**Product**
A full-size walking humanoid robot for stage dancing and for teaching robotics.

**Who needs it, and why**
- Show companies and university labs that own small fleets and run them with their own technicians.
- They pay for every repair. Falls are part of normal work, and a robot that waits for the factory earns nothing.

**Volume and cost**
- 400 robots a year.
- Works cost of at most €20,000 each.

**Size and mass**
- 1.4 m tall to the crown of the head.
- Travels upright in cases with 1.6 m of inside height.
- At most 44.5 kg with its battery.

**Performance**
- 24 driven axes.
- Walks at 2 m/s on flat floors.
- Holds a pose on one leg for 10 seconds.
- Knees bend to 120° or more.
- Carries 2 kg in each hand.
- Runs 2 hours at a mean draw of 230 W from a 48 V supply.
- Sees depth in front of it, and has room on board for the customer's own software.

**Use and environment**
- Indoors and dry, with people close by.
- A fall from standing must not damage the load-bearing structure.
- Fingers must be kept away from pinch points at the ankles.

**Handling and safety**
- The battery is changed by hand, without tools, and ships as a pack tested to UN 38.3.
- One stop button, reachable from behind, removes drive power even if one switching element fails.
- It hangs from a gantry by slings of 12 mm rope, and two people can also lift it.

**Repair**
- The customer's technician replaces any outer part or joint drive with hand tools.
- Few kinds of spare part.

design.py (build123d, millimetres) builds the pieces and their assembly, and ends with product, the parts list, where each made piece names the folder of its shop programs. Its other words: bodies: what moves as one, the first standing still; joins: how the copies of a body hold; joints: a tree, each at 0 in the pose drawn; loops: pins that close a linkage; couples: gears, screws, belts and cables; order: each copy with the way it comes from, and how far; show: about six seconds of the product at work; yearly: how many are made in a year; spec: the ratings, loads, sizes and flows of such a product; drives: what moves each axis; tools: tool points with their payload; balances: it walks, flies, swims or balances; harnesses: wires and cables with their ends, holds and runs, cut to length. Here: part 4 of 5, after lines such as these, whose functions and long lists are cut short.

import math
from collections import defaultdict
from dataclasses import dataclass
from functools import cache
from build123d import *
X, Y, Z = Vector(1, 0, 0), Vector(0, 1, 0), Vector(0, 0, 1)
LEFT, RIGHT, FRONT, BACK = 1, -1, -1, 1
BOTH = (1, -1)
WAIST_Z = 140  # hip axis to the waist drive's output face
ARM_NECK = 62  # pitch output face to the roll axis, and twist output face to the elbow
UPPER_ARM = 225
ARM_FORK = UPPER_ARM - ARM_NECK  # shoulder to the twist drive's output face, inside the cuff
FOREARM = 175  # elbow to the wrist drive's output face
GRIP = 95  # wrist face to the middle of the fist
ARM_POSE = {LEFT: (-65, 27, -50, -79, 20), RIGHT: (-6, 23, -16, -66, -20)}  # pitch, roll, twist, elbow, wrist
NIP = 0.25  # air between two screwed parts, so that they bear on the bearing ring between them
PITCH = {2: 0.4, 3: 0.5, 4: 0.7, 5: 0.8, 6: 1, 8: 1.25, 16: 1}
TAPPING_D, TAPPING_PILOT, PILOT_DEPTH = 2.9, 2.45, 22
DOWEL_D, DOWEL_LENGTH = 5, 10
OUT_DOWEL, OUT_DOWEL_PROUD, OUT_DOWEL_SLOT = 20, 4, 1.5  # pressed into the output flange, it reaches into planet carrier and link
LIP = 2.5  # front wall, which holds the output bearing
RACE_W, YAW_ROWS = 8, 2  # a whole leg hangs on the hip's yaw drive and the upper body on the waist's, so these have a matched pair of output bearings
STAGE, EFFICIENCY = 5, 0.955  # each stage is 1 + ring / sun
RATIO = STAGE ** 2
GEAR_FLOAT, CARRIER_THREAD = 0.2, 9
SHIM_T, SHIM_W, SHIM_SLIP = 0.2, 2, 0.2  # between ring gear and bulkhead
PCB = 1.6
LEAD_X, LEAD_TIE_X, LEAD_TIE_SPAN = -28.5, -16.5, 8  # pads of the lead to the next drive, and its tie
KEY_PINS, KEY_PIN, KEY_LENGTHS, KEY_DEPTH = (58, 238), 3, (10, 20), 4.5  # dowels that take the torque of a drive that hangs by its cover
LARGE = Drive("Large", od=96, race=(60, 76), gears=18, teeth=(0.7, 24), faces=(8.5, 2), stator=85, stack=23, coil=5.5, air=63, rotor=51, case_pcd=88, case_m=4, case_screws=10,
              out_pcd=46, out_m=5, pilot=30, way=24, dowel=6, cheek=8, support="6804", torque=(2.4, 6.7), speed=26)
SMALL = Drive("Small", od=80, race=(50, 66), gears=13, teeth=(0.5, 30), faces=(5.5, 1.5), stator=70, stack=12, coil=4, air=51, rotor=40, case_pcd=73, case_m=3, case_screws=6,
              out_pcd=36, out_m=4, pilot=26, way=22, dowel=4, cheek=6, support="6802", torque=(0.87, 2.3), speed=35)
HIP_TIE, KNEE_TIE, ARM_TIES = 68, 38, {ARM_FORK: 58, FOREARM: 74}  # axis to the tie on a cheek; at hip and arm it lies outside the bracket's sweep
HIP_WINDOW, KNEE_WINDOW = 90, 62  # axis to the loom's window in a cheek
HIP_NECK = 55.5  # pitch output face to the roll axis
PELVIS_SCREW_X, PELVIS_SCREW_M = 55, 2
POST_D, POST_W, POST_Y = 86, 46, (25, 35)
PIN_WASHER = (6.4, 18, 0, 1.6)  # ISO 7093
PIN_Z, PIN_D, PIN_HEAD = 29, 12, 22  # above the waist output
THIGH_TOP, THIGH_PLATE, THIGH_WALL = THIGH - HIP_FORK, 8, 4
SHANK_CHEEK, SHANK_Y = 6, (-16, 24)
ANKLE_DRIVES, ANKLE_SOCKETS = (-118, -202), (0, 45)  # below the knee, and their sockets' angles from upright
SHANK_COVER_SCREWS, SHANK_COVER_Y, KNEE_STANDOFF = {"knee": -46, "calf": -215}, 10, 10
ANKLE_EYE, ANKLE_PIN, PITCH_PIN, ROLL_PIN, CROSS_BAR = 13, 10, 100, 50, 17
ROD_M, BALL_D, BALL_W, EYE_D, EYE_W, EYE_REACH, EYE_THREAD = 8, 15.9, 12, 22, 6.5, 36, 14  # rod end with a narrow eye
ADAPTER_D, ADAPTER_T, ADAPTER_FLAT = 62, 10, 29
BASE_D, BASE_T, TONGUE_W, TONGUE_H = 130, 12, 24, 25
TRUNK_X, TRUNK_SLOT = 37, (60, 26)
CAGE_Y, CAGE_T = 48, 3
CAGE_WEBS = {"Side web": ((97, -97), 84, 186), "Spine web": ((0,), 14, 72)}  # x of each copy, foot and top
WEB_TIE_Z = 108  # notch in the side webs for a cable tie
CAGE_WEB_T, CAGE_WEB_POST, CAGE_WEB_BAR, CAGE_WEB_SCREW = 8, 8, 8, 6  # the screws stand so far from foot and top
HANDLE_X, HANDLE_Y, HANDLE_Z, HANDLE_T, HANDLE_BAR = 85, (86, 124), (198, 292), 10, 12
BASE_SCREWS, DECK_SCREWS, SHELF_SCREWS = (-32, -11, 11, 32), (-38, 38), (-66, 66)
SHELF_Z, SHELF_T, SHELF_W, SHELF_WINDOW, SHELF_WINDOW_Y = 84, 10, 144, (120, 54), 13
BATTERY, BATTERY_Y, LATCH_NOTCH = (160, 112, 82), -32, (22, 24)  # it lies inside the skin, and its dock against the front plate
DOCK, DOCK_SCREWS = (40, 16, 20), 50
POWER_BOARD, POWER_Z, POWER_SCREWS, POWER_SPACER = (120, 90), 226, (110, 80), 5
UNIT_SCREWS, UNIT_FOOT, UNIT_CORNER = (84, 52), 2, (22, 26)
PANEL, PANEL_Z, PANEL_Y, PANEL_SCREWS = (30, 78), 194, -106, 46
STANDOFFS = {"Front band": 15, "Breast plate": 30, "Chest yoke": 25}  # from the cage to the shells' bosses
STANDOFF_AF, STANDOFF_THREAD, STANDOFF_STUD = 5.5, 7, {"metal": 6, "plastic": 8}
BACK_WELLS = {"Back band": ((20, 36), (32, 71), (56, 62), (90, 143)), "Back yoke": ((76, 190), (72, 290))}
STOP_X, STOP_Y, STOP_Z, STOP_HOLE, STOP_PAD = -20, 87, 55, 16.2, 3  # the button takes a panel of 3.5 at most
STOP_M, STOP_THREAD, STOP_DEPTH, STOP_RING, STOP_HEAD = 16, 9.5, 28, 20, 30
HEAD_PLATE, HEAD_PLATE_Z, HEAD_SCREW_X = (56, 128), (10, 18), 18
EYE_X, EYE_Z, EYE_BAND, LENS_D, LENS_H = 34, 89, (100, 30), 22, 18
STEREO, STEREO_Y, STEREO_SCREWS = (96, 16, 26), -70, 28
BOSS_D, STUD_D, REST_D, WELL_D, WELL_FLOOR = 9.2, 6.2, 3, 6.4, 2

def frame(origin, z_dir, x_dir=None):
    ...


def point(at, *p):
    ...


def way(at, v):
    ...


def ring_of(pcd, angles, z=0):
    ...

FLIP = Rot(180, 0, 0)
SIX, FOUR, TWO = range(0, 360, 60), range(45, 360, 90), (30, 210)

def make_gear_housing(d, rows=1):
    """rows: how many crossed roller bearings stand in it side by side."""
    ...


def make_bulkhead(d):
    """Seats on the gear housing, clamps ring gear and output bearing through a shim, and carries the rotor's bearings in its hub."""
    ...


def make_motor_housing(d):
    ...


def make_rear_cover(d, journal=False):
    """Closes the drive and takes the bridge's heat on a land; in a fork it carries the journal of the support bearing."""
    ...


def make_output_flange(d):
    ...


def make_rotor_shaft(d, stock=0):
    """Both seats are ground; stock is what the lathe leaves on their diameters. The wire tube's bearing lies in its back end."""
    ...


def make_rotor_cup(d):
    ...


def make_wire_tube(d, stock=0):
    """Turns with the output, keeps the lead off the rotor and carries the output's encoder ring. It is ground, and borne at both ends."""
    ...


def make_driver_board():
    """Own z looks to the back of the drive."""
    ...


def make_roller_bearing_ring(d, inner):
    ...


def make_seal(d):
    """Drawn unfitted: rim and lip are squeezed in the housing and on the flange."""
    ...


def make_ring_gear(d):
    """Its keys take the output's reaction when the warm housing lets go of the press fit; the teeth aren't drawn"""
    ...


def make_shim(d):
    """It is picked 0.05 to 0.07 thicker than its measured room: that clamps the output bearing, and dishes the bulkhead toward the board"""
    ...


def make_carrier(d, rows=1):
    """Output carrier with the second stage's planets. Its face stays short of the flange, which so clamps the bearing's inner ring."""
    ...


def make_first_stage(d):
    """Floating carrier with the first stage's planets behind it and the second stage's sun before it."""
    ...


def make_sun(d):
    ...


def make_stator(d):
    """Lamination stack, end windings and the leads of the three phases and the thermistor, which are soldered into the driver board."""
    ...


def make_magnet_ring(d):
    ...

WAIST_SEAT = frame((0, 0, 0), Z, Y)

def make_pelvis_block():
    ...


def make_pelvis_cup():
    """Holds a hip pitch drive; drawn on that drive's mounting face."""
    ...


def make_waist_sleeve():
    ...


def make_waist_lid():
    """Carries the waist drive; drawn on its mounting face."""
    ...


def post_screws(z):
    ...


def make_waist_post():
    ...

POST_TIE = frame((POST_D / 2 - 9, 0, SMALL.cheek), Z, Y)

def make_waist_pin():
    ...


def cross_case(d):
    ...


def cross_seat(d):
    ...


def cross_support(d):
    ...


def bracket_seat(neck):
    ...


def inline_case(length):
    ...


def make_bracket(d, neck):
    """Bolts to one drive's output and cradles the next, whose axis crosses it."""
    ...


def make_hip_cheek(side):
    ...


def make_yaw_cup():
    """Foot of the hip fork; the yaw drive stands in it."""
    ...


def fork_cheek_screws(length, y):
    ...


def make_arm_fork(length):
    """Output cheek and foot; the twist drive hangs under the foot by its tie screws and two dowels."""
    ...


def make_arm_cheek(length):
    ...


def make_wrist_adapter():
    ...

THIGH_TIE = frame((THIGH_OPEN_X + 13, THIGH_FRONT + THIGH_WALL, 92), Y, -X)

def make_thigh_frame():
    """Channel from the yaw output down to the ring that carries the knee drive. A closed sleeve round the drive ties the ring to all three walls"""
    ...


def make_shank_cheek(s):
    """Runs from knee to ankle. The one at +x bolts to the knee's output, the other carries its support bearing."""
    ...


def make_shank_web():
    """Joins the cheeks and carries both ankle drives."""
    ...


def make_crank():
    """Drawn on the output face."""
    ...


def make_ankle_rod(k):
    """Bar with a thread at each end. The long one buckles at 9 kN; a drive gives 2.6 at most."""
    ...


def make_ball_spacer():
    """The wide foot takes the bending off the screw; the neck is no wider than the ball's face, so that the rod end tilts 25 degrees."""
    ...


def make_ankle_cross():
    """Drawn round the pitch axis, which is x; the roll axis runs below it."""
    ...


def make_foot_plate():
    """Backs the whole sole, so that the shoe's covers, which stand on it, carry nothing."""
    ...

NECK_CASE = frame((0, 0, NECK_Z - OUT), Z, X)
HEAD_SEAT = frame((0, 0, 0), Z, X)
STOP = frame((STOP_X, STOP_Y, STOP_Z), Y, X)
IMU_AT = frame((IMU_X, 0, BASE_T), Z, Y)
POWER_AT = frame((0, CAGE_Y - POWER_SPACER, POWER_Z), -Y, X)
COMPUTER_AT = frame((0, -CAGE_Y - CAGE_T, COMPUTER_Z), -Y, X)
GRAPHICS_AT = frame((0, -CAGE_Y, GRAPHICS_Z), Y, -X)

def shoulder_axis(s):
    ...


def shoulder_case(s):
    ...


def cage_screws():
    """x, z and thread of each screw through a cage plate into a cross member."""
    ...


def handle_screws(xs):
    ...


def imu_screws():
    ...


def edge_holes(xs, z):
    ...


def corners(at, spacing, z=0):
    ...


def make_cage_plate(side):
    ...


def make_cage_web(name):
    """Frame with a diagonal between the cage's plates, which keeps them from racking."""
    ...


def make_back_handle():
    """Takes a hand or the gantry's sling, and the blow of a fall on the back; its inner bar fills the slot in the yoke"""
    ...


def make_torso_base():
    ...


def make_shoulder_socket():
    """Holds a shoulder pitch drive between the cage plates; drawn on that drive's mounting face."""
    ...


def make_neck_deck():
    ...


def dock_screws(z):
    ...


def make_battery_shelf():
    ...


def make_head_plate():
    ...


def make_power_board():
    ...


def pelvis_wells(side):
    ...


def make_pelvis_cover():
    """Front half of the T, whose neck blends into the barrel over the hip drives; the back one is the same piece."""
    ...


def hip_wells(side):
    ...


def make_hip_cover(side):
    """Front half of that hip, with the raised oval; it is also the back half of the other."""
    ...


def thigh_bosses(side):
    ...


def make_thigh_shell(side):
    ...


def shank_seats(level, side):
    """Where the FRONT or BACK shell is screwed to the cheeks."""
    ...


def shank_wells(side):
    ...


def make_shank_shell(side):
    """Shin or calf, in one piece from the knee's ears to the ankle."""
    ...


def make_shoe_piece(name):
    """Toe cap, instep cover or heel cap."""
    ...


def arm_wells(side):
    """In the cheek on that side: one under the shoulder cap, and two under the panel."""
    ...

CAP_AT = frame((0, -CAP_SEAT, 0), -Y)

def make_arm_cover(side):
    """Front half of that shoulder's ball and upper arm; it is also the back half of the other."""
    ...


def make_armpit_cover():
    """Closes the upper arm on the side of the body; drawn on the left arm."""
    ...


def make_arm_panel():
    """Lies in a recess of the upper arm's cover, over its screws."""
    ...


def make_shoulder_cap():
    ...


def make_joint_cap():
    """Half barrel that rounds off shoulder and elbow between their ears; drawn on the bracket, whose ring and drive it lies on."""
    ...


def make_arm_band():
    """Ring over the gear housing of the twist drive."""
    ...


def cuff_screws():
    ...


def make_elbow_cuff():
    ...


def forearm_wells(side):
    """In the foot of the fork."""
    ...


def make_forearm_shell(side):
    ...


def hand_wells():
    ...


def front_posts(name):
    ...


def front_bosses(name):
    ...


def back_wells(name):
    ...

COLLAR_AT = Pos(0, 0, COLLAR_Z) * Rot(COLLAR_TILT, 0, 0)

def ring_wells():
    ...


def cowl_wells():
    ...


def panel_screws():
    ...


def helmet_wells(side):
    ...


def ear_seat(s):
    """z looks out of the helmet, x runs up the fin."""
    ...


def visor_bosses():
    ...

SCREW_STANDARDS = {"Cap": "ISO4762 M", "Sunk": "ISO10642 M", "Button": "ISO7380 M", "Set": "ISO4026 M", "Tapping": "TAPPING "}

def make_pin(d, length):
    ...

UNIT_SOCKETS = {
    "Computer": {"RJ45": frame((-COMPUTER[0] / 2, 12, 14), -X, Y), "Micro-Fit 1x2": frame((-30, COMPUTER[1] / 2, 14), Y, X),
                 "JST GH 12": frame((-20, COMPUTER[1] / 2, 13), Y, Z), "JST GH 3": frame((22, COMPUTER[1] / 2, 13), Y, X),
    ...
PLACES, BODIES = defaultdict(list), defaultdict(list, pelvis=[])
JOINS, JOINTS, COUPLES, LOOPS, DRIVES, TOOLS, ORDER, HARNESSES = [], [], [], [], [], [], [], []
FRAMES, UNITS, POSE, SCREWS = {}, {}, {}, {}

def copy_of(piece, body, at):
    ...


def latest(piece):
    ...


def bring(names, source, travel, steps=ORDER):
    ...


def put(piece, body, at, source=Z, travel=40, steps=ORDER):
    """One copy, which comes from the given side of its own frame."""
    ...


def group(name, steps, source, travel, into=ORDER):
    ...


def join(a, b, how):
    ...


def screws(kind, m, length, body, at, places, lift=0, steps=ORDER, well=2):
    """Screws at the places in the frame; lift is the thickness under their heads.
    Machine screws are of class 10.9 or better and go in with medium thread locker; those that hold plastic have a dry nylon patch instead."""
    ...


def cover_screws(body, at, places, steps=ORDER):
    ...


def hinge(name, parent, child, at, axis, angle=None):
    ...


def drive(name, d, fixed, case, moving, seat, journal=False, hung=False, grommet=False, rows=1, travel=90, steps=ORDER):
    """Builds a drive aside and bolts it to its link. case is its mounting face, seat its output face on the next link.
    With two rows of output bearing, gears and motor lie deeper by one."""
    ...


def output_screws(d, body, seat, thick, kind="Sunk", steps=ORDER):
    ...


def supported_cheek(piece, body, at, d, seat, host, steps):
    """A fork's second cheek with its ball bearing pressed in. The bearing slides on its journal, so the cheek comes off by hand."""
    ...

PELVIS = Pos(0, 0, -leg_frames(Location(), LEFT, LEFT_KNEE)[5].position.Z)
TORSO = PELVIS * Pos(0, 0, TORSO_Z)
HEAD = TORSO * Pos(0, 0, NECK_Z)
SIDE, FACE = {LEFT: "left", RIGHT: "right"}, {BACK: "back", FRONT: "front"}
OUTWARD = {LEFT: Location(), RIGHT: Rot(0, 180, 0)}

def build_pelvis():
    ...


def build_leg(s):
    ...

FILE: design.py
def build_torso():
    post = PELVIS * Pos(0, 0, WAIST_Z)
    put("Waist post", "torso", post)
    output_screws(SMALL, "torso", post * WAIST_SEAT, SMALL.cheek)
    put("Torso base", "torso", TORSO)
    put("Waist pin", "torso", post * frame((0, -POST_Y[1], PIN_Z), -Y), Z, 80)
    tail = post * frame((0, POST_Y[1], PIN_Z), Y)
    put("Pin washer", "torso", tail, Z, 10)
    screws("Button", 6, 12, "torso", tail, [Location()], PIN_WASHER[3])
    screws("Cap", 5, 20, "torso", TORSO, post_screws(BASE_T))
    put("Inertial sensor", "torso", TORSO * IMU_AT)
    screws("Button", 3, 8, "torso", TORSO, imu_screws(), WELL_FLOOR, well=25)

    cage, steps = [], []
    put("Front plate", "torso", TORSO, steps=cage)
    put("Battery shelf", "torso", TORSO, steps=steps)
    put("Battery dock", "torso", TORSO * Pos(0, BATTERY_Y - DOCK[1] / 2, SHELF_Z), Z, 20, steps)
    cover_screws("torso", TORSO, dock_screws(SHELF_Z), steps)
    group("shelf", steps, Y, 20, cage)
    for name, (xs, *_) in CAGE_WEBS.items():
        bring([copy_of(name, "torso", TORSO * Pos(x, 0, 0)) for x in xs], Y, 110, cage)
    put("Graphics module", "torso", TORSO * GRAPHICS_AT, Z, 20, cage)
    screws("Button", 3, 5, "torso", TORSO, corners(GRAPHICS_AT, UNIT_SCREWS), UNIT_FOOT, cage)
    for s in BOTH:
        name, link, case, steps = f"{SIDE[s]} shoulder pitch", f"{SIDE[s]} shoulder", TORSO * shoulder_case(s), []
        hinge(name, "torso", link, TORSO * shoulder_axis(s) * Rot(ARM_POSE[s][0], 0, 0), X, ARM_POSE[s][0])
        put("Shoulder socket", "torso", case, steps=steps)
        drive(name, SMALL, "torso", case, link, FRAMES[link] * OUTWARD[s] * bracket_seat(ARM_NECK), steps=steps)
        group(f"{SIDE[s]} shoulder socket", steps, Y, 110, cage)
    steps = []
    hinge("neck", "torso", "head", HEAD, Z, 0)
    put("Neck deck", "torso", TORSO, steps=steps)
    drive("neck", SMALL, "torso", TORSO * NECK_CASE, "head", HEAD * HEAD_SEAT, grommet=True, steps=steps)
    group("neck unit", steps, Y, 110, cage)
    steps = []
    put("Back plate", "torso", TORSO, steps=steps)
    bring([copy_of("Back handle", "torso", TORSO * Pos(s * HANDLE_X, 0, 0)) for s in BOTH], Y, 10, steps)
    screws("Button", 5, 16, "torso", TORSO, handle_screws((HANDLE_X, -HANDLE_X)), CAGE_T, steps)
    bring([copy_of("Board spacer", "torso", TORSO * at) for at in corners(POWER_AT, POWER_SCREWS, -POWER_SPACER)], -Y, 10, steps)
    put("Power board", "torso", TORSO * POWER_AT, steps=steps)
    screws("Button", 3, 10, "torso", TORSO, corners(POWER_AT, POWER_SCREWS), PCB, steps)
    group("power plate", steps, Y, 50, cage)
    for steps, on_base in ((cage, False), (ORDER, True)):
        if on_base:
            group("cage", cage, Z, 30)
        for m in (4, 5):
            if places := [at for x, z, size in cage_screws() if size == m and (z < BASE_T) == on_base for at in edge_holes([x], z)]:
                screws("Button", m, 12, "torso", TORSO, places, CAGE_T, steps)

    put("Computer", "torso", TORSO * COMPUTER_AT)
    screws("Button", 3, 5, "torso", TORSO, corners(COMPUTER_AT, UNIT_SCREWS), UNIT_FOOT)
    steps = []
    panel = put("Sensor panel", "torso", TORSO, steps=steps)
    join(put("Depth camera", "torso", TORSO * DEPTH_AT, -Z, 60, steps), panel, "glue")
    group("chest sensor", steps, -Y, 20)
    screws("Button", 3, 5, "torso", TORSO, panel_screws(), UNIT_FOOT)


DEPTH_AT = frame((0, PANEL_Y + 1, PANEL_Z), -Y, X)
STEREO_AT = frame((0, STEREO_Y, EYE_Z), -Y, X)


def dress_torso():
    for name, length in STANDOFFS.items():
        steps = []
        put(name, "torso", TORSO, steps=steps)
        bring([copy_of(f"Standoff {length}", "torso", TORSO * at * FLIP) for at in front_bosses(name)], Y, 12, steps)
        group(name.lower(), steps, -Y, 120)
        screws("Button", 3, 8, "torso", TORSO, [at * FLIP for at in front_posts(name)], CAGE_T, well=2 * CAGE_Y if name == "Front band" else 2)
    steps = []
    put("Back band", "torso", TORSO, steps=steps)
    put("Stop button", "torso", TORSO * STOP, steps=steps)
    put("Stop button nut", "torso", TORSO * STOP * Pos(0, 0, -STOP_PAD) * FLIP, steps=steps)
    put("Stop button contacts", "torso", TORSO * STOP, -Z, steps=steps)
    group("back band", steps, Y, 120)
    put("Back yoke", "torso", TORSO, Y, 120)
    screws("Button", 3, 5, "torso", TORSO, [at for name in BACK_WELLS for at in back_wells(name)], WELL_FLOOR, well=45)
    for half in (TORSO, TORSO * Rot(0, 0, 180)):
        put("Waist ring", "torso", half, X, 80)
        cover_screws("torso", half, ring_wells())
    steps = []
    cowl = put("Neck cowl", "torso", TORSO, steps=steps)
    join(put("Collar", "torso", TORSO * COLLAR_AT, steps=steps), cowl, "glue")
    group("collar", steps, Z, 40)
    cover_screws("torso", TORSO, cowl_wells())
    join(put("Battery", "torso", TORSO * Pos(0, 0, SHELF_Z), Y, 130), "Back plate-1", "snap")


def build_head():
    put("Head plate", "head", HEAD)
    output_screws(SMALL, "head", HEAD * HEAD_SEAT, HEAD_PLATE_Z[1])
    steps = []
    face = put("Helmet front", "head", HEAD, steps=steps)
    join(put("Visor", "head", HEAD, Y, 120, steps), face, "glue")
    put("Stereo camera", "head", HEAD * STEREO_AT, -Z, 100, steps)
    screws("Tapping", TAPPING_D, 25, "head", HEAD, [at * FLIP for at in visor_bosses()], STEREO[1], steps)
    group("face", steps, -Y, 80)
    back = put("Helmet back", "head", HEAD, Y, 80)
    cover_screws("head", HEAD, helmet_wells(FRONT) + helmet_wells(BACK))
    for s in BOTH:
        ear = join(put("Ear", "head", HEAD * ear_seat(s), Z, 15), back, "glue")
        join(put("Fin", "head", HEAD * ear_seat(s), X, 30), ear, "glue")


def build_arm_joint(bracket_body, bracket, joint, fork_piece, length, fork_body, fork, twist, next_body, next_seat):
    """Bracket with its cross drive, and the fork round it with the twist drive. Shoulder and elbow are built alike."""
    steps = []
    put("Arm bracket", bracket_body, bracket, steps=steps)
    if joint.endswith("elbow"):
        put("Elbow cuff", bracket_body, FRAMES[bracket_body], Z, 50, steps)
        cover_screws(bracket_body, FRAMES[bracket_body], cuff_screws(), steps)
    group(f"{joint} bracket", steps, way(bracket, X), 25)
    output_screws(SMALL, bracket_body, bracket * bracket_seat(ARM_NECK), SMALL.cheek, "Cap")
    drive(joint, SMALL, bracket_body, bracket * cross_case(SMALL), fork_body, fork * cross_seat(SMALL), journal=True, travel=75)
    join(put("Elbow cap" if joint.endswith("elbow") else "Shoulder crown", bracket_body, bracket, X, 50), latest("Arm bracket"), "glue")
    steps, cheek = [], []
    put(f"{fork_piece} fork", fork_body, fork, steps=steps)
    drive(twist, SMALL, fork_body, fork * inline_case(length), next_body, next_seat, hung=True, travel=20, steps=steps)
    group(f"{joint} fork", steps, way(fork, -Y), 85)
    output_screws(SMALL, fork_body, fork * cross_seat(SMALL), SMALL.cheek)
    supported_cheek(f"{fork_piece} cheek", fork_body, fork, SMALL, cross_support(SMALL), bracket_body, cheek)
    group(f"{joint} cheek", cheek, way(fork, Y), 15)
    screws("Button", 4, 12, fork_body, fork, fork_cheek_screws(length, SMALL.half), SMALL.cheek)
    FRAMES[f"{joint} bracket"], FRAMES[f"{joint} fork"] = bracket, fork


ELBOW_BRACKET = Rot(0, 0, 90) * Rot(0, 90, 0)


def build_arm(s):
    side, (_, roll, twist, bend, turn) = SIDE[s], ARM_POSE[s]
    shoulder_body, arm_body, elbow_body, forearm_body, hand_body = (f"{side} {n}" for n in ("shoulder", "upper arm", "elbow link", "forearm", "hand"))
    shoulder = FRAMES[shoulder_body]
    arm = shoulder * Rot(0, -s * roll, 0)
    elbow = arm * Rot(0, 0, s * twist) * Pos(0, 0, -UPPER_ARM)
    forearm = elbow * Rot(bend, 0, 0)
    hand = forearm * Pos(0, 0, -FOREARM) * Rot(0, 0, s * turn)
    hinge(f"{side} shoulder roll", shoulder_body, arm_body, arm, -s * Y, roll)
    hinge(f"{side} arm twist", arm_body, elbow_body, elbow * Pos(0, 0, ARM_NECK), s * Z, twist)
    hinge(f"{side} elbow", elbow_body, forearm_body, forearm, X, bend)
    hinge(f"{side} wrist", forearm_body, hand_body, hand, s * Z, turn)
    FRAMES[elbow_body] = elbow

    build_arm_joint(shoulder_body, shoulder * OUTWARD[s], f"{side} shoulder roll", "Arm", ARM_FORK, arm_body, arm,
                    f"{side} arm twist", elbow_body, elbow * ELBOW_BRACKET * bracket_seat(ARM_NECK))
    join(put("Arm band", arm_body, arm * inline_case(ARM_FORK), Z, 35), latest("Small gear housing"), "glue")
    for k, half in ((s, arm), (-s, arm * Rot(0, 0, 180))):
        cover = put(f"Arm {SIDE[k]} cover", arm_body, half, -Y, 50)
        screws("Button", 3, 6, arm_body, half, arm_wells(FRONT), WELL_FLOOR, well=45)
        join(put("Shoulder cap", arm_body, half * CAP_AT, Z, 10), cover, "glue")  # cap and panel are taped, and peel off to reach the screws
        join(put("Arm panel", arm_body, half, -Y, 10), cover, "glue")
    join(put("Armpit cover", arm_body, arm * Rot(0, 0, 90 - 90 * s), -X, 25), cover, "glue")
    build_arm_joint(elbow_body, elbow * ELBOW_BRACKET, f"{side} elbow", "Forearm", FOREARM, forearm_body,
                    forearm * Rot(0, 0, 90), f"{side} wrist", hand_body, hand * FLIP)
    for half, word in FACE.items():
        put(f"Forearm {word} shell", forearm_body, forearm, Y if half == BACK else Vector(0, -9, -10).normalized(), 75)  # the front one slides in under the cuff
        cover_screws(forearm_body, forearm, forearm_wells(half))
    join(put("Wrist cuff", forearm_body, forearm * inline_case(FOREARM), Z, 25), latest("Small gear housing"), "glue")
    put("Wrist adapter", hand_body, hand, -Z, 15)
    output_screws(SMALL, hand_body, hand * FLIP, ADAPTER_T)
    steps = []
    core = put("Hand core", hand_body, hand, steps=steps)
    join(put(f"{side.title()} hand", hand_body, hand, -Z, 85, steps), core, "glue")
    group(f"{side} hand", steps, way(hand, -Z), 20)
    cover_screws(hand_body, hand, hand_wells())
    TOOLS.append({"on": f"{side.title()} hand-1", "at": tuple(point(hand, -s * 26, 0, -GRIP)), "payload_kg": 2})


def dress_legs():
    for half in (PELVIS, PELVIS * Rot(0, 0, 180)):
        put("Pelvis cover", "pelvis", half, -Y, 70)
        screws("Cap", PELVIS_SCREW_M, 4, "pelvis", half, pelvis_wells(FRONT), WELL_FLOOR, well=12)
    for s, side in SIDE.items():
        fork, thigh, shank = (f"{side} {n}" for n in ("hip fork", "thigh", "shank"))
        for hand, half in ((s, FRAMES[fork]), (-s, FRAMES[fork] * Rot(0, 0, 180))):
            cover = put(f"Hip {SIDE[hand]} cover", fork, half, -Y, 70)
            cover_screws(fork, half, hip_wells(FRONT))
            join(put("Hip trim", fork, half, -Y, 20), cover, "glue")  # double-sided tape, peeled off to reach the screws
        put("Thigh front shell", thigh, FRAMES[thigh], -Y, 70)
        screws("Tapping", TAPPING_D, 13, thigh, FRAMES[thigh], [at * FLIP for at in thigh_bosses(FRONT)], THIGH_WALL)
        put("Thigh back shell", thigh, FRAMES[thigh], Y, 70)
        screws("Button", 3, 6, thigh, FRAMES[thigh], thigh_bosses(BACK), WELL_FLOOR)
        for half, word in FACE.items():
            for at in shank_seats("knee", half):
                put("Knee standoff", shank, FRAMES[shank] * at, Z, 10)
            put(f"Shank {word} shell", shank, FRAMES[shank], half * Y, 70)
            screws("Button", 3, 6, shank, FRAMES[shank], shank_wells(half), WELL_FLOOR, well=45)


build_pelvis()
build_leg(RIGHT)
build_leg(LEFT)
dress_legs()
build_torso()
dress_torso()
build_head()
build_arm(RIGHT)
build_arm(LEFT)


# ---------------------------------------------------------------- Wiring
# Battery, 39 to 54.6 V, 25 A and 60 A for seconds, switched by its own button: battery lead to J1 of the power board, 30 A fuse.
#   Its gauge reports charge, current, temperature and warnings to the computer by the gauge lead.
# +48V behind two transistor switches in series, each held on by one contact of the stop button (stop lead, J10). Their body diodes
#   lead braking current back to the battery even after a stop, and a chopper burns it above 57 V. The computer reads the stop on J9.
#   J2, 15 A: trunk loom to the waist, pelvis loom on to the left leg, CAN 1;  J3, 15 A: trunk loom through the waist to the right leg, CAN 2
#   J4, 10 A: left arm, CAN 3;  J5, 10 A: right arm, CAN 4;  J6, 5 A: neck, CAN 5
#   Each wire and plug bears its fuse's current without end. The blade fuses and plugs pass twice that for a jump or a catching step,
#   1400 W a leg, which for both is all that the battery gives. After a stop the drives come up disabled.
#   Each CAN bus is one line, with 120 ohms on the power board and 120 switched on in its last drive: lower cranks, wrists and neck.
# +12V, 5 A, from the power board's converter: computer (J7, its CAN ports on J9) and graphics module (J8), each with its own fan.
# +5V from USB ports: 0.7 A from the graphics module for the two cameras, 0.1 A from the computer for the inertial sensor.
# Each motor and its thermistor are soldered to its own driver board, which carries both encoder readers. Supply and CAN come in at that
# board's socket. The lead to the next drive is soldered and tied to the board at the bench, and leaves through the bore; its plug

BUS_NETS = ("GND", "+48V", "CANH", "CANL")
BUS_COLOURS = ("black", "red", "yellow", "green")
LEG_WIRE, ARM_WIRE, NECK_WIRE = (16, 12), (18, 6), (22, 1)  # AWG, and steady amps in the hardest use
BRANCHES = {"left leg": ("J2", 15), "right leg": ("J3", 15), "left arm": ("J4", 10), "right arm": ("J5", 10), "neck": ("J6", 5)}  # socket and fuse
STOP_NETS = ("BOOST", "STOP1", "BOOST", "STOP2")
PORT_NETS = (*(f"CAN{k + 1}{line}" for k in range(len(BRANCHES)) for line in "HL"), "RUN", "GND")
LOOM_R, TRUNK_R = 2.1, 3.4
CUT_LENGTHS = {  # free lengths between plugs and holds
    "hip roll loom": [12, 115, 35], "hip yaw loom": [12, 165, 39], "knee loom": [12, 176, 84], "upper crank loom": [12, 135, 100], "lower crank loom": [12, 115],
    "shoulder loom": [90], "shoulder roll loom": [12, 95, 32], "arm twist loom": [12, 135, 49], "elbow loom": [12, 95, 32], "wrist loom": [12, 151, 49],
    "pelvis loom": [93], "trunk loom": [43, 55, 100, 130, 59, 98, 29, 12, 128], "neck loom": [75], "battery lead": [130], "stop lead": [130, 65, 100],
    "computer loom": [55, 55, 70, 65, 75], "graphics lead": [48], "network cable": [135], "depth camera cable": [85, 75], "gauge lead": [90],
    "sensor cable": [100], "stereo camera cable": [230],
}


def spots(at, *points):
    return [[round(v, 2) for v in point(at, p)] for p in points]


def heading(at, v):
    return [round(c, 5) for c in way(at, v)]


def tie(copy, at, p, along):
    return {"tie": copy, "at": spots(at, p)[0], "along": heading(at, along)}


def tape(copy, at, p, along):
    return {"by": "tape", "on": copy, "at": spots(at, p)[0], "along": heading(at, along)}


def potted(bracket, after, at, p):
    """Bedded in silicone before the next drive closes over it, so that no twist reaches that drive's plug."""
    return tape(bracket, at, p, Y) | {"by": "glue", "after": after}


def breakout(at, p, along):
    return {"at": spots(at, p)[0], "along": heading(at, Vector(along).normalized())}


def outer_plug(name):
    return {"board": UNITS[name]["board"], "ref": "J1", "out": heading(UNITS[name]["case"], X), "keyed": "printed sleeve"}


def lead_pads(name):
    """Soldered at the bench, before the rear cover goes on."""
    return {"board": UNITS[name]["board"], "ref": "J2", "out": heading(UNITS[name]["case"], X), "after": UNITS[name]["board"]}


def lead_tie(name):
    """Keeps the joint's twist off the solder."""
    unit = UNITS[name]
    return tie(unit["board"], unit["case"], (LEAD_TIE_X, 0, unit["size"].z_board - PCB - LOOM_R), X) | {"after": unit["board"]}


def through_bore(name):
    """From the tie on the board to the output."""
    d, case = UNITS[name]["size"], UNITS[name]["case"]
    return spots(case, (-3, 0, d.z_board - 1), (0, 0, d.z_board + 8), (0, 0, d.z_race))


def power_plug(ref):
    return {"board": "Power board-1", "ref": ref, "out": heading(POWER_AT, Z), "keyed": "printed sleeve"}


def unit_plug(unit, at, plug):
    mouth = at * UNIT_SOCKETS[unit][plug]
    return {"on": f"{unit}-1", "by": plug, "at": spots(mouth, (0, 0, 0))[0], "out": heading(mouth, Z), "row": heading(mouth, X)}


def bus(a, b, supply, nets=BUS_NETS):
    """Two fine-stranded supply wires and a twisted CAN pair. They lie loose beside each other, so that each takes a joint's twist by itself."""
    (awg, amps), lines = supply, list(zip(nets, "1234", BUS_COLOURS))
    return {"wires": [[net, f"{a}.{pin}", f"{b}.{pin}", f"AWG{awg} {colour} PTFE flex", amps] for net, pin, colour in lines[:2]],
            "cables": [{"kind": "2x0.14 twisted pair robot cable", "d": 1.8, "from": a, "to": b,
                        "cores": [[net, pin, pin, colour, 0.05] for net, pin, colour in lines[2:]]}]}


def branch_nets(branch):
    """As they are named on the power board."""
    k = list(BRANCHES).index(branch) + 1
    return "GND", branch.upper().replace(" ", "_"), f"CAN{k}H", f"CAN{k}L"


def feed(branch, a, b, supply):
    return bus(a, b, supply, ["GND", *(f"{here}>{there}" for here, there in zip(branch_nets(branch)[1:], BUS_NETS[1:]))])


def harness(name, after, ends, runs, holds=None, braid_from=None, **conductors):
    """Writes the cut lengths into the runs, one after each end or hold."""
    lengths = iter(CUT_LENGTHS[name.removeprefix("left ").removeprefix("right ")])
    runs = [[word for stop in run[:-1] for word in ([stop, next(lengths)] if isinstance(stop, str) else [stop])] + run[-1:] for run in runs]
    if "cables" not in conductors:
        runs = [{"via": run, "cover": "twisted"} for run in runs]
    else:
        runs = [{"via": run, "cover": "braid"} if run[0] == braid_from else run for run in runs]
    HARNESSES.append({"name": name.capitalize(), "after": after, "ends": ends, "holds": holds or {}, "runs": runs, **conductors})


def link_loom(side, first, second, supply, way_on, **holds):
    """From one drive's board, through its bore and along the link, to the next drive's socket."""
    a, b = f"{side} {first}", f"{side} {second}"
    harness(f"{b} loom", UNITS[b]["last"], {"a": lead_pads(a), "b": outer_plug(b)}, [["a", "s", *through_bore(a), *way_on, "b"]],
            {"s": lead_tie(a), **holds}, **bus("a", "b", supply))


def piece_of(body, piece):
    return next(name for name in BODIES[body] if name.startswith(piece))


def wire_leg(side):
    hip, fork, thigh, shank = (FRAMES[f"{side} {n}"] for n in ("hip", "hip fork", "thigh", "shank"))
    bracket = piece_of(f"{side} hip", "Hip bracket")
    link_loom(side, "hip pitch", "hip roll", LEG_WIRE, [*spots(hip, (-55, 4, 0)), "t", *spots(hip, (-47, 35, 0))], t=potted(bracket, bracket, hip, (-51.2, 19, 0)))
    y = -LARGE.half - LARGE.cheek / 2 - LOOM_R
    link_loom(side, "hip roll", "hip yaw", LEG_WIRE, [*spots(fork, (0, -45, -4), (0, y, -18)), "t", *spots(fork, (0, -47, 1 - HIP_WINDOW))],
              t=tie(piece_of(f"{side} hip fork", "Hip front cheek"), fork, (0, y, -HIP_TIE), -Z))
    link_loom(side, "hip yaw", "knee", LEG_WIRE, [*spots(thigh, (0, 0, 144), (-12, -24, 112)), "t", *spots(thigh, (-27, -18, 66), (-36, 0, 48))],
              t=tie(piece_of(f"{side} thigh", "Thigh frame"), thigh * THIGH_TIE, (0, 0, LOOM_R), -Y))
    x = LARGE.half + SHANK_CHEEK / 2 + LOOM_R
    link_loom(side, "knee", "upper crank", LEG_WIRE, [*spots(shank, (44, 0, -4), (x, 0, -18)), "t", *spots(shank, (44, 0, -61), (24, -10, -66), (3, -32, -70))],
              t=tie(piece_of(f"{side} shank", "Shank output cheek"), shank, (x, 0, -KNEE_TIE), -Z))
    upper, a, b = ANKLE_DRIVES[0], f"{side} upper crank", f"{side} lower crank"
    harness(f"{b} loom", UNITS[b]["last"], {"a": lead_pads(a), "b": outer_plug(b)},
            [["a", "s", *spots(shank, (0, -42, upper - 1), (8, -51, upper + 2), (24, -48, upper - 12), (36, -42, upper - 38)), "b"]],
            {"s": lead_tie(a)}, **bus("a", "b", LEG_WIRE))


def wire_arm(s):
    side, y = SIDE[s], -SMALL.half - SMALL.cheek / 2 - LOOM_R
    harness(f"{side} shoulder loom", "@power plate", {"a": power_plug(BRANCHES[f"{side} arm"][0]), "b": outer_plug(f"{side} shoulder pitch")},
            [["a", *spots(TORSO, (s * 45, 6, 215), (s * 68, 0, 198), (s * 89, 0, 207)), "b"]], **feed(f"{side} arm", "a", "b", ARM_WIRE))
    for first, cross, last, carrier, link, piece, length in (("shoulder pitch", "shoulder roll", "arm twist", "shoulder", "upper arm", "Arm fork", ARM_FORK),
                                                             ("arm twist", "elbow", "wrist", "elbow link", "forearm", "Forearm fork", FOREARM)):
        bracket, fork = FRAMES[f"{side} {cross} bracket"], FRAMES[f"{side} {cross} fork"]
        link_loom(side, first, cross, ARM_WIRE, [*spots(bracket, (-58, 3, 0)), "t", *spots(bracket, (-47, 25, 0))],
                  t=potted(piece_of(f"{side} {carrier}", "Arm bracket"), f"@{side} {cross} bracket", bracket, (SMALL.cheek + LOOM_R - ARM_NECK, 13, 0)))
        link_loom(side, cross, last, ARM_WIRE, [*spots(fork, (0, -36, -3), (0, y, -16)), "t", *spots(fork, (0, y - 1, SMALL.length + 2 - length))],
                  t=tie(piece_of(f"{side} {link}", piece), fork, (0, y, -ARM_TIES[length]), -Z))


def wire_body():
    post, web_x, web_y = PELVIS * Pos(0, 0, WAIST_Z), CAGE_WEBS["Side web"][0][0] - CAGE_WEB_T / 2, CAGE_Y - 2 - TRUNK_R
    hips = {s: outer_plug(f"{SIDE[s]} hip pitch") | {"after": "@waist unit"} for s in BOTH}  # plugged through the hatch in the pelvis block
    harness("pelvis loom", UNITS["waist"]["last"], {"a": outer_plug("waist"), "b": hips[LEFT]},
            [["a", *spots(PELVIS, (1, 43, 64), (2, 42, 40), (3, 45, 16), (9, 43, 3)), "b"]], **bus("a", "b", LEG_WIRE))
    left, right = feed("left leg", "a", "b", LEG_WIRE), feed("right leg", "c", "d", LEG_WIRE)
    turn, _, mouth = through_bore("waist")
    harness("trunk loom", "@cage",  # threaded through the waist drive at the bench, where the right hip's plug is soldered on
            {"a": power_plug("J2"), "b": lead_pads("waist"), "c": power_plug("J3"), "d": hips[RIGHT] | {"fitted_in_place": True}},
            [["a", *spots(TORSO, (44, 6, 188)), "y1"], ["c", *spots(TORSO, (44, 4, 202)), "y1"],
             ["y1", *spots(TORSO, (87, 30, 164)), "t1", *spots(TORSO, (84, 36, 72), (54, 8, 36)), "t2", *spots(TORSO, (56, 0, -20)), "t3"],
             ["t3", *spots(post, (8, 0, 9), (0, 0, -4)), mouth, "y2"],
             ["y2", turn, "s", "b"], ["y2", *spots(PELVIS, (0, 0, 50), (-1, 8, 32), (-3, 28, 24), (-3, 43, 14), (-9, 43, 3)), "d"]],
            {"y1": breakout(TORSO, (66, 10, 184), (2, 1, -1)), "y2": breakout(UNITS["waist"]["case"], (0, 0, SMALL.z_board + 12), -Z), "s": lead_tie("waist"),
             "t1": tie("Side web-1", TORSO, (web_x - TRUNK_R, web_y, WEB_TIE_Z), -Z),
             "t2": tape("Torso base-1", TORSO, (TRUNK_X + TRUNK_SLOT[1] / 2 - TRUNK_R, 0, BASE_T / 2), -Z),
             "t3": tie("Waist post-1", post * POST_TIE, (0, 0, TRUNK_R), Y)},
            braid_from="y1", **{kind: left[kind] + right[kind] for kind in left})
    harness("neck loom", "@power plate", {"a": power_plug("J6"), "b": outer_plug("neck")},
            [["a", *spots(TORSO, (46, 8, 243), (56, 0, 258), (46, 0, 273)), "b"]], **feed("neck", "a", "b", NECK_WIRE))
    dock = {"on": "Battery dock-1", "by": "solder", "at": spots(PLACES["Battery dock"][0], (-8, 0, DOCK[2]))[0], "out": [0, 0, 1], "row": [1, 0, 0], "pitch": 7.2}
    harness("battery lead", "@power plate", {"a": dock, "b": power_plug("J1")}, [["a", *spots(TORSO, (-22, -41, 155), (-28, -28, 174), (-30, -6, 186)), "b"]],
            wires=[["GND", "a.1", "b.1", "AWG12 black silicone", 25], ["BATTERY", "a.2", "b.2", "AWG12 red silicone", 25]])
    button = {"on": "Stop button contacts-1", "by": "solder", "at": spots(TORSO * STOP, (0, 0, -STOP_DEPTH))[0], "out": [0, -1, 0], "row": [1, 0, 0], "pitch": 4}
    harness("stop lead", "@cage", {"a": power_plug("J10"), "b": button},
            [["a", *spots(TORSO, (-56, 20, 196), (-84, 34, 174)), "t1", *spots(TORSO, (-88, 38, 80)), "t2", *spots(TORSO, (-40, 16, 68), (-22, 32, 57)), "b"]],
            {"t1": tie("Side web-2", TORSO, (LOOM_R - web_x, web_y, WEB_TIE_Z), -Z),
             "t2": tape("Battery shelf-1", TORSO, (SHELF_SCREWS[0], 22, SHELF_Z - SHELF_T - LOOM_R), X)},
            wires=[[net, f"a.{pin}", f"b.{pin}", f"AWG24 {colour} silicone", 0.01]
                   for pin, (net, colour) in enumerate(zip(STOP_NETS, ("red", "white", "red", "blue")), 1)])


def usb_cable(amps):
    cores = (("+5V", "red", amps), ("D-", "white", 0.02), ("D+", "green", 0.02), ("GND", "black", amps))
    return {"kind": "4x0.08 screened robot cable", "d": 2.8, "from": "a", "to": "b",
            "cores": [[net, pin, pin, colour, load] for pin, (net, colour, load) in zip("1234", cores)]}


def wire_computers():
    computer, graphics = TORSO * COMPUTER_AT, TORSO * GRAPHICS_AT
    supply = [["+12V", "a.1", "b.1", "AWG20 yellow silicone", 1.7], ["GND", "a.2", "b.2", "AWG20 black silicone", 1.7]]
    ports = [[net, f"c.{k + 1}", f"d.{k + 1}", f"AWG28 {BUS_COLOURS[2 + k % 2]} PTFE", 0.05] for k, net in enumerate(PORT_NETS)]
    harness("computer loom", "Computer-1",
            {"a": power_plug("J7"), "b": unit_plug("Computer", computer, "Micro-Fit 1x2"), "c": power_plug("J9"), "d": unit_plug("Computer", computer, "JST GH 12")},
            [["a", *spots(TORSO, (-56, 8, 250)), "y"], ["c", *spots(TORSO, (-55, 14, 240)), "y"], ["y", *spots(TORSO, (-62, -22, 192)), "t"],
             ["t", *spots(TORSO, (-48, -68, 180), (-31, -66, 168)), "b"], ["t", *spots(TORSO, (-44, -64, 186), (-21, -62, 168)), "d"]],
            {"y": breakout(TORSO, (-60, -10, 226), (0, -3, -4)), "t": tape("Front plate-1", TORSO, (-61.4, -CAGE_Y - CAGE_T / 2, 182), -Y)},
            wires=supply + ports)
    harness("graphics lead", "@power plate", {"a": power_plug("J8"), "b": unit_plug("Graphics module", graphics, "Micro-Fit 1x2")},
            [["a", *spots(TORSO, (-24, 4, 250)), "b"]], wires=supply)
    harness("network cable", "Computer-1", {"a": unit_plug("Computer", computer, "RJ45"), "b": unit_plug("Graphics module", graphics, "RJ45")},
            [["a", *spots(TORSO, (-100, -60, 138), (-108, -48, 165), (-96, -37, 195)), "b"]], cables=[{"kind": "Cat6", "d": 3.8, "from": "a", "to": "b", "amps": 0.1}])
    harness("depth camera cable", "@chest sensor", {"a": unit_plug("Depth camera", TORSO * DEPTH_AT, "USB-C"), "b": unit_plug("Graphics module", graphics, "USB-C")},
            [["a", *spots(TORSO, (4, -44, 169), (24, -36, 170)), "t", *spots(TORSO, (88, -39, 184)), "b"]], {"t": tape("Front plate-1", TORSO, (60, 1.7 - CAGE_Y, 165), X)},
            cables=[{"kind": "USB cable", "d": 3.2, "from": "a", "to": "b", "amps": 0.4}])
    harness("gauge lead", "Computer-1", {"a": unit_plug("Battery dock", PLACES["Battery dock"][0], "JST GH 3"), "b": unit_plug("Computer", computer, "JST GH 3")},
            [["a", *spots(TORSO, (20, -41, 148), (22, -50, 163), (22, -61, 162)), "b"]],
            wires=[[net, f"a.{pin}", f"b.{pin}", f"AWG28 {colour} silicone", 0.01] for pin, (net, colour) in enumerate((("SCL", "blue"), ("GND", "black"), ("SDA", "white")), 1)])
    harness("sensor cable", "Computer-1", {"a": unit_plug("Inertial sensor", TORSO * IMU_AT, "JST GH 4"), "b": unit_plug("Computer", computer, "JST GH 4")},
            [["a", *spots(TORSO, (-17, -14, 54), (-19, -46, 48), (-19, -62, 58)), "b"]], cables=[usb_cable(0.1)])
    harness("stereo camera cable", "@face",
            {"a": unit_plug("Stereo camera", HEAD * STEREO_AT, "JST GH 4"), "b": unit_plug("Graphics module", graphics, "JST GH 4") | {"after": "@neck unit"}},
            [["a", *spots(HEAD, (0, -14, 76), (0, 0, 30), (0, 0, -SMALL.length)), "b"]],
            cables=[usb_cable(0.3)])


for s in BOTH:
    wire_leg(SIDE[s])
    wire_arm(s)
wire_body()
wire_computers()


# ---------------------------------------------------------------- Pieces

STRONG, ALUMINIUM, STAINLESS, STEEL = "aluminium 7075-T6", "aluminium 6061-T6", "stainless steel 303", "alloy steel 42CrMo4"
TOUGH = "PC-ABS"  # the covers take a kick, a stumble or a fall
YELLOW, SILVER, GREY, CHARCOAL, BLACK = (f"{colour} paint" for colour in ("#fbb810", "#c6c9d4", "#4c4e58", "#2b2d36", "#141418"))
BLACK_ANODISED = "black anodised"
ROD_END = "high-misalignment female rod end M8, narrow eye, 12 kN, tilts 25 degrees between 10.4 mm spacers"
STOP_BUTTON = "mushroom stop button for a 16.2 mm hole, 30 mm head, twist release, 2 NC"


def made(material, finish):
    return {"material": material, "finish": finish}


def bought(name, material, finish, grams, threads=None):
    return {"bought": name, "material": material, "finish": finish, "grams": grams} | ({"threads": threads} if threads else {})


def thread(m, start, length, male=False):
    return {"male": male, "d": m, "pitch": PITCH[m], "from": tuple(start), "to": tuple(Vector(start) + Z * length)}


def standoff(length, into):
    stud = STANDOFF_STUD[into]
    male = thread(3, (0, 0, 0), -stud, male=True) | ({"d": TAPPING_D, "pitch": -1.1} if into == "plastic" else {})
    end = "male M3" if into == "metal" else f"thread-forming stud {TAPPING_D}"
    return bought(f"hex standoff {STANDOFF_AF} x {length}, female M3, {end} x {stud}", "zinc steel", "zinc steel", round(0.2 * length, 1),
                  [male, thread(3, (0, 0, length), -STANDOFF_THREAD)])


def drive_pieces(d, winding, grams):
    motor = f"frameless torque motor {d.stator} x {d.stack}, bore {d.rotor}, {d.torque[0]} N m, peak {d.torque[1]} N m, 48 V, with thermistor, {winding}"
    module, sun = d.teeth
    gears = (f"two-stage planetary reducer set {RATIO}:1, hollow, {d.race[1]} x {d.gears}, module {module}, {sun}, {sun * (STAGE - 2) // 2} and "
             f"{sun * (STAGE - 1)} teeth, cut and ground to order")
    rollers = f"slim crossed roller bearing {d.race[0]} x {d.race[1]} x {RACE_W}"
    shim = d.race[1] - SHIM_SLIP
    carrier_threads = [thread(d.out_m, at.position, -CARRIER_THREAD) for at in ring_of(d.out_pcd, SIX, -LIP - NIP)]
    pieces = {
        "gear housing": made(STRONG, BLACK_ANODISED),
        "bulkhead": made(STRONG, BLACK_ANODISED),
        "motor housing": made(ALUMINIUM, BLACK_ANODISED),
        "rear cover": made(ALUMINIUM, BLACK_ANODISED),
        "journal cover": made(STRONG, BLACK_ANODISED),
        "output flange": made(STRONG, BLACK_ANODISED),
        "rotor shaft": made(STEEL, "ground steel"),
        "rotor cup": made(STRONG, "aluminium"),
        "wire tube": made(ALUMINIUM, "aluminium"),
        "output dowel": {"bought": f"ISO2338 {d.dowel}x{OUT_DOWEL}"},
        "seal": bought(f"grease lip seal {d.flange} x {d.seal} x 3, moulded to order", "rubber NBR", "black rubber", 2),
        "roller bearing outer ring": bought(rollers, "bearing steel", "ground steel", grams["rollers"] / 2),
        "roller bearing inner ring": bought(rollers, "bearing steel", "ground steel", grams["rollers"] / 2),
        "ring gear": bought(gears, "nitrided steel", "steel", grams["ring"]),
        "shim": bought(f"shim ring {shim - 2 * SHIM_W:g} x {shim:g} x {SHIM_T}, picked from 0.1 to 0.5 in steps of 0.02", "spring steel", "steel", 0.7),
        "planet carrier": bought(gears, "case-hardened steel planets and pins in a 7075 hub", "steel", grams["carrier"], carrier_threads),
        "first stage": bought(gears, "case-hardened steel", "steel", grams["stage"]),
        "sun gear": bought(gears, "case-hardened steel", "steel", grams["sun"]),
        "stator": bought(motor, "laminated silicon steel and copper", "copper", grams["stator"]),
        "magnet ring": bought(motor, "steel ring with neodymium magnets", "nickel", grams["magnets"]),
    }
    longer = {"Yaw gear housing": pieces["gear housing"], "Yaw planet carrier": pieces["planet carrier"] | {"grams": grams["yaw"]}} if "yaw" in grams else {}
    return {f"{d.name} {name}": piece for name, piece in pieces.items()} | longer


PIECES = {
    **drive_pieces(LARGE, "wound to order for 6300 rpm, 27 A, peak 74 A", dict(rollers=90, ring=135, carrier=188, stage=93, sun=13, stator=461, magnets=191)),
    **drive_pieces(SMALL, "stacked and tooth-wound to order for 8400 rpm, 13 A, peak 35 A", dict(rollers=80, ring=58, carrier=110, yaw=150, stage=52, sun=7, stator=205, magnets=82)),
    "Driver board": made("FR4", "green"),
    "Power board": made("FR4", "green"),
    "Pelvis block": made(STRONG, BLACK_ANODISED),
    "Pelvis cup": made(STRONG, BLACK_ANODISED),
    "Waist sleeve": made(STRONG, BLACK_ANODISED),
    "Waist lid": made(STRONG, BLACK_ANODISED),
    "Waist post": made(STRONG, BLACK_ANODISED),
    "Hip bracket": made(STRONG, BLACK_ANODISED),
    "Hip front cheek": made(STRONG, BLACK_ANODISED),
    "Hip rear cheek": made(STRONG, BLACK_ANODISED),
    "Yaw cup": made(STRONG, BLACK_ANODISED),
    "Thigh frame": made(STRONG, BLACK_ANODISED),
    "Shank output cheek": made(STRONG, BLACK_ANODISED),
    "Shank support cheek": made(STRONG, BLACK_ANODISED),
    "Shank web": made(STRONG, BLACK_ANODISED),
    "Crank": made(STRONG, BLACK_ANODISED),
    "Ankle cross": made(STRONG, BLACK_ANODISED),
    "Foot plate": made(STRONG, BLACK_ANODISED),
    "Arm bracket": made(STRONG, BLACK_ANODISED),
    "Arm fork": made(STRONG, BLACK_ANODISED),
    "Forearm fork": made(STRONG, BLACK_ANODISED),
    "Arm cheek": made(STRONG, BLACK_ANODISED),
    "Forearm cheek": made(STRONG, BLACK_ANODISED),
    "Wrist adapter": made(ALUMINIUM, BLACK_ANODISED),
    "Torso base": made(ALUMINIUM, BLACK_ANODISED),
    "Front plate": made(ALUMINIUM, BLACK_ANODISED),
    "Back plate": made(ALUMINIUM, BLACK_ANODISED),
    "Side web": made(ALUMINIUM, BLACK_ANODISED),
    "Spine web": made(ALUMINIUM, BLACK_ANODISED),
    "Back handle": made(ALUMINIUM, BLACK_ANODISED),
    "Battery shelf": made(ALUMINIUM, BLACK_ANODISED),
    "Shoulder socket": made(ALUMINIUM, BLACK_ANODISED),
    "Neck deck": made(ALUMINIUM, BLACK_ANODISED),
    "Head plate": made(ALUMINIUM, BLACK_ANODISED),
    "Waist pin": made(STAINLESS, "stainless steel"),
    "Long rod": made(STAINLESS, "stainless steel"),
    "Short rod": made(STAINLESS, "stainless steel"),
    "Ball spacer": made(STEEL, "blackened steel"),
    "Shoulder cap": made(TOUGH, SILVER),
    "Shoulder crown": made(TOUGH, YELLOW) | {"folder": "elbow_cap"},
    "Elbow cap": made(TOUGH, SILVER),
    "Pelvis cover": made(TOUGH, CHARCOAL),
    "Hip left cover": made(TOUGH, SILVER),
    "Hip right cover": made(TOUGH, SILVER),
    "Thigh front shell": made(TOUGH, SILVER),
    "Thigh back shell": made(TOUGH, SILVER),
    "Shank front shell": made(TOUGH, SILVER),
    "Shank back shell": made(TOUGH, SILVER),
    "Forearm front shell": made(TOUGH, SILVER),
    "Forearm back shell": made(TOUGH, SILVER),
    "Toe cap": made(TOUGH, YELLOW),
    "Instep cover": made(TOUGH, CHARCOAL),
    "Heel cap": made(TOUGH, YELLOW),
    "Arm left cover": made(TOUGH, YELLOW),
    "Arm right cover": made(TOUGH, YELLOW),
    "Armpit cover": made(TOUGH, CHARCOAL),
    "Arm panel": made(TOUGH, SILVER),
    "Arm band": made(TOUGH, SILVER),
    "Elbow cuff": made(TOUGH, YELLOW),
    "Wrist cuff": made(TOUGH, CHARCOAL),
    "Waist ring": made(TOUGH, CHARCOAL),
    "Sensor panel": made(TOUGH, CHARCOAL),
    "Helmet front": made(TOUGH, GREY),
    "Helmet back": made(TOUGH, GREY),
    "Visor": made("PC", "#08080c gloss plastic"),
    "Ear": made(TOUGH, SILVER),
    "Fin": made("TPU", "#fbb810 plastic"),
    "Hand core": made("PA6-GF30", "black plastic"),
    "Left hand": made("rubber EPDM", "black rubber"),
    "Right hand": made("rubber EPDM", "black rubber"),
    "Neck cowl": made(TOUGH, BLACK),
    "Collar": made(TOUGH, YELLOW),

    "Breast plate": made(TOUGH, YELLOW),
    "Chest yoke": made(TOUGH, YELLOW),
    "Front band": made(TOUGH, SILVER),
    "Back yoke": made(TOUGH, YELLOW),
    "Back band": made(TOUGH, SILVER),
    "Bearing 6700 outer ring": bought("ball bearing 6700 ZZ, 10 x 15 x 4", "bearing steel", "ground steel", 1.2),
    "Bearing 6700 inner ring": bought("ball bearing 6700 ZZ, 10 x 15 x 4", "bearing steel", "ground steel", 0.7),
    "Bearing 6802 outer ring": {"bought": "BEARING 6802"},
    "Bearing 6802 inner ring": {"bought": "BEARING 6802"},
    "Bearing 6804 outer ring": {"bought": "BEARING 6804"},
    "Bearing 6804 inner ring": {"bought": "BEARING 6804"},
    "Rotor encoder ring": bought("axial nonius encoder ring for iC-MU200, 32 and 31 pole pairs, 37 x 52 x 1.6, magnetised to order", "bonded ferrite", "black", 6),
    "Output encoder ring": bought("axial nonius encoder ring for iC-MU, 32 and 31 pole pairs, 10 x 29 x 1.6 with hub, moulded to order", "bonded ferrite", "black", 3.6),
    "Gap pad": bought("self-adhesive insulating thermal gap pad 37 x 6 x 1, 6 W/m K", "silicone", "grey rubber", 0.7),
    "Short key pin": {"bought": f"ISO2338 {KEY_PIN}x{KEY_LENGTHS[0]}"},
    "Long key pin": {"bought": f"ISO2338 {KEY_PIN}x{KEY_LENGTHS[1]}"},
    "Dowel": {"bought": f"ISO2338 {DOWEL_D}x{DOWEL_LENGTH}"},
    "Pitch pin": bought(f"hardened and ground shaft {ANKLE_PIN} f7 x {PITCH_PIN}", "hardened shaft steel", "ground steel", 61),
    "Roll pin": bought(f"hardened and ground shaft {ANKLE_PIN} f7 x {ROLL_PIN}", "hardened shaft steel", "ground steel", 31),
    "Ankle bush": bought("flanged composite bush 10 x 12 x 7, flange 18", "steel, bronze and PTFE", "bronze", 3),
    "Grommet": bought("rubber grommet for a 16 mm hole, 16 x 12, 1.5 mm panel", "rubber", "black rubber", 1.4) | {"flexible": True},
    "Rod end": bought(ROD_END, "zinc steel", "zinc steel", 24, [thread(ROD_M, (0, 0, -EYE_REACH), EYE_THREAD)]),
    "Rod end ball": bought(ROD_END, "bearing steel", "chrome", 10),
    "Lock nut": {"bought": "ISO4035 M8"},
    "Pin washer": bought("large washer ISO 7093 M6", "stainless steel", "stainless steel", 3),
    "Knee standoff": standoff(KNEE_STANDOFF, "metal"),
    **{f"Standoff {length}": standoff(length, "plastic") for length in STANDOFFS.values()},
    "Board spacer": bought("spacer sleeve 3.2 x 6 x 5", "PA6", "black plastic", 0.1),
    "Battery": bought("lithium-ion battery pack 13S2P 46.8 V 10 Ah, 25 A, 60 A peak, with protection board, thermistor, SMBus gauge, "
                      "soft-starting main switch with power button, charge socket and latches", "PC-ABS V0", CHARCOAL, 2300),
    "Battery dock": bought("blind-mate battery socket 60 V 60 A with three signal contacts", "PBT-GF30 V0", "black plastic", 22),
    "Inertial sensor": bought("inertial measurement unit, USB, 5 V 0.5 W", "aluminium", "red", 12),
    "Computer": bought("x86 control computer with fan, five CAN FD ports, SMBus, stop input and radio, 12 V 20 W", "aluminium", BLACK_ANODISED, 210),
    "Graphics module": bought("neural network module with fan, 12 V 20 W", "aluminium", BLACK_ANODISED, 230),
    "Depth camera": bought("depth camera module, USB, 5 V 2 W", "aluminium", "aluminium", 55),
    "Stereo camera": bought("stereo camera module, USB, 5 V 1.5 W", "aluminium", "black", 60),
    "Stop button": bought(STOP_BUTTON, "PA6", "red plastic", 11, [thread(STOP_M, (0, 0, 0), -STOP_THREAD, male=True)]),
    "Stop button nut": bought(STOP_BUTTON, "PA6", "grey plastic", 1.5, [thread(STOP_M, (0, 0, 0), 4)]),
    "Stop button contacts": bought(STOP_BUTTON, "PA6", "grey plastic", 5),
    "Sole": made("rubber NR", "black rubber"),
    "Hip trim": made(TOUGH, YELLOW),
    **{name: {"bought": f"{SCREW_STANDARDS[kind]}{m}x{length}"} for name, (kind, m, length) in SCREWS.items()},
}


def copies(name, piece):
    return [at * piece for at in PLACES[name]]


def pose(**angles):
    return {name.replace("_", " "): round(angle - POSE[name.replace("_", " ")], 1) for name, angle in angles.items()}


if __name__ == "__main__":
    assembly = Compound(children=[
        *copies("Large gear housing", make_gear_housing(LARGE)),  # Large gear housing
        *copies("Large bulkhead", make_bulkhead(LARGE)),  # Large bulkhead
        *copies("Large motor housing", make_motor_housing(LARGE)),  # Large motor housing
        *copies("Large rear cover", make_rear_cover(LARGE)),  # Large rear cover
        *copies("Large journal cover", make_rear_cover(LARGE, journal=True)),  # Large journal cover
        *copies("Large output flange", make_output_flange(LARGE)),  # Large output flange
        *copies("Large output dowel", make_pin(LARGE.dowel, OUT_DOWEL)),  # Large output dowel
        *copies("Large rotor shaft", make_rotor_shaft(LARGE)),  # Large rotor shaft
        *copies("Large rotor cup", make_rotor_cup(LARGE)),  # Large rotor cup
        *copies("Large wire tube", make_wire_tube(LARGE)),  # Large wire tube
        *copies("Large seal", make_seal(LARGE)),  # Large seal
        *copies("Large roller bearing outer ring", make_roller_bearing_ring(LARGE, inner=False)),  # Large roller bearing outer ring
        *copies("Large roller bearing inner ring", make_roller_bearing_ring(LARGE, inner=True)),  # Large roller bearing inner ring
        *copies("Large ring gear", make_ring_gear(LARGE)),  # Large ring gear
        *copies("Large shim", make_shim(LARGE)),  # Large shim
        *copies("Large planet carrier", make_carrier(LARGE)),  # Large planet carrier
        *copies("Large first stage", make_first_stage(LARGE)),  # Large first stage
        *copies("Large sun gear", make_sun(LARGE)),  # Large sun gear
        *copies("Large stator", make_stator(LARGE)),  # Large stator
        *copies("Large magnet ring", make_magnet_ring(LARGE)),  # Large magnet ring
        *copies("Small gear housing", make_gear_housing(SMALL)),  # Small gear housing
        *copies("Small bulkhead", make_bulkhead(SMALL)),  # Small bulkhead
        *copies("Small motor housing", make_motor_housing(SMALL)),  # Small motor housing
        *copies("Small rear cover", make_rear_cover(SMALL)),  # Small rear cover
        *copies("Small journal cover", make_rear_cover(SMALL, journal=True)),  # Small journal cover
        *copies("Small output flange", make_output_flange(SMALL)),  # Small output flange
        *copies("Small output dowel", make_pin(SMALL.dowel, OUT_DOWEL)),  # Small output dowel
        *copies("Small rotor shaft", make_rotor_shaft(SMALL)),  # Small rotor shaft
        *copies("Small rotor cup", make_rotor_cup(SMALL)),  # Small rotor cup
        *copies("Small wire tube", make_wire_tube(SMALL)),  # Small wire tube
        *copies("Small seal", make_seal(SMALL)),  # Small seal
        *copies("Small roller bearing outer ring", make_roller_bearing_ring(SMALL, inner=False)),  # Small roller bearing outer ring
        *copies("Small roller bearing inner ring", make_roller_bearing_ring(SMALL, inner=True)),  # Small roller bearing inner ring
        *copies("Small ring gear", make_ring_gear(SMALL)),  # Small ring gear
        *copies("Small shim", make_shim(SMALL)),  # Small shim
        *copies("Small planet carrier", make_carrier(SMALL)),  # Small planet carrier
        *copies("Small first stage", make_first_stage(SMALL)),  # Small first stage
        *copies("Small sun gear", make_sun(SMALL)),  # Small sun gear
        *copies("Small stator", make_stator(SMALL)),  # Small stator
        *copies("Small magnet ring", make_magnet_ring(SMALL)),  # Small magnet ring
        *copies("Yaw gear housing", make_gear_housing(SMALL, YAW_ROWS)),  # Yaw gear housing
        *copies("Yaw planet carrier", make_carrier(SMALL, YAW_ROWS)),  # Yaw planet carrier
        *copies("Driver board", make_driver_board()),  # Driver board
        *copies("Power board", make_power_board()),  # Power board
        *copies("Pelvis block", make_pelvis_block()),  # Pelvis block
        *copies("Pelvis cup", make_pelvis_cup()),  # Pelvis cup
        *copies("Waist sleeve", make_waist_sleeve()),  # Waist sleeve
        *copies("Waist lid", make_waist_lid()),  # Waist lid
        *copies("Waist post", make_waist_post()),  # Waist post
        *copies("Hip bracket", make_bracket(LARGE, HIP_NECK)),  # Hip bracket
        *copies("Hip front cheek", make_hip_cheek(FRONT)),  # Hip front cheek
        *copies("Hip rear cheek", make_hip_cheek(BACK)),  # Hip rear cheek
        *copies("Yaw cup", make_yaw_cup()),  # Yaw cup
        *copies("Thigh frame", make_thigh_frame()),  # Thigh frame
        *copies("Shank output cheek", make_shank_cheek(1)),  # Shank output cheek
        *copies("Shank support cheek", make_shank_cheek(-1)),  # Shank support cheek
        *copies("Shank web", make_shank_web()),  # Shank web
        *copies("Crank", make_crank()),  # Crank
        *copies("Ankle cross", make_ankle_cross()),  # Ankle cross
        *copies("Foot plate", make_foot_plate()),  # Foot plate
        *copies("Arm bracket", make_bracket(SMALL, ARM_NECK)),  # Arm bracket
        *copies("Arm fork", make_arm_fork(ARM_FORK)),  # Arm fork
        *copies("Forearm fork", make_arm_fork(FOREARM)),  # Forearm fork
        *copies("Arm cheek", make_arm_cheek(ARM_FORK)),  # Arm cheek
        *copies("Forearm cheek", make_arm_cheek(FOREARM)),  # Forearm cheek
        *copies("Wrist adapter", make_wrist_adapter()),  # Wrist adapter
        *copies("Torso base", make_torso_base()),  # Torso base
        *copies("Front plate", make_cage_plate(FRONT)),  # Front plate
        *copies("Back plate", make_cage_plate(BACK)),  # Back plate
        *copies("Side web", make_cage_web("Side web")),  # Side web
        *copies("Spine web", make_cage_web("Spine web")),  # Spine web
        *copies("Back handle", make_back_handle()),  # Back handle
        *copies("Battery shelf", make_battery_shelf()),  # Battery shelf
        *copies("Shoulder socket", make_shoulder_socket()),  # Shoulder socket
        *copies("Neck deck", make_neck_deck()),  # Neck deck
        *copies("Head plate", make_head_plate()),  # Head plate
        *copies("Waist pin", make_waist_pin()),  # Waist pin
        *copies("Long rod", make_ankle_rod(0)),  # Long rod
        *copies("Short rod", make_ankle_rod(1)),  # Short rod
        *copies("Ball spacer", make_ball_spacer()),  # Ball spacer
        *copies("Shoulder cap", make_shoulder_cap()),  # Shoulder cap
        *copies("Shoulder crown", make_joint_cap()),  # Shoulder crown
        *copies("Elbow cap", make_joint_cap()),  # Elbow cap
        *copies("Pelvis cover", make_pelvis_cover()),  # Pelvis cover
        *copies("Hip left cover", make_hip_cover(LEFT)),  # Hip left cover
        *copies("Hip right cover", make_hip_cover(RIGHT)),  # Hip right cover
        *copies("Thigh front shell", make_thigh_shell(FRONT)),  # Thigh front shell
        *copies("Thigh back shell", make_thigh_shell(BACK)),  # Thigh back shell
        *copies("Shank front shell", make_shank_shell(FRONT)),  # Shank front shell
        *copies("Shank back shell", make_shank_shell(BACK)),  # Shank back shell
        *copies("Forearm front shell", make_forearm_shell(FRONT)),  # Forearm front shell
        *copies("Forearm back shell", make_forearm_shell(BACK)),  # Forearm back shell
        *copies("Toe cap", make_shoe_piece("Toe cap")),  # Toe cap
        *copies("Instep cover", make_shoe_piece("Instep cover")),  # Instep cover
        *copies("Heel cap", make_shoe_piece("Heel cap")),  # Heel cap
        *copies("Arm left cover", make_arm_cover(LEFT)),  # Arm left cover
        *copies("Arm right cover", make_arm_cover(RIGHT)),  # Arm right cover
        *copies("Armpit cover", make_armpit_cover()),  # Armpit cover
        *copies("Arm panel", make_arm_panel()),  # Arm panel
        *copies("Arm band", make_arm_band()),  # Arm band
        *copies("Elbow cuff", make_elbow_cuff()),  # Elbow cuff
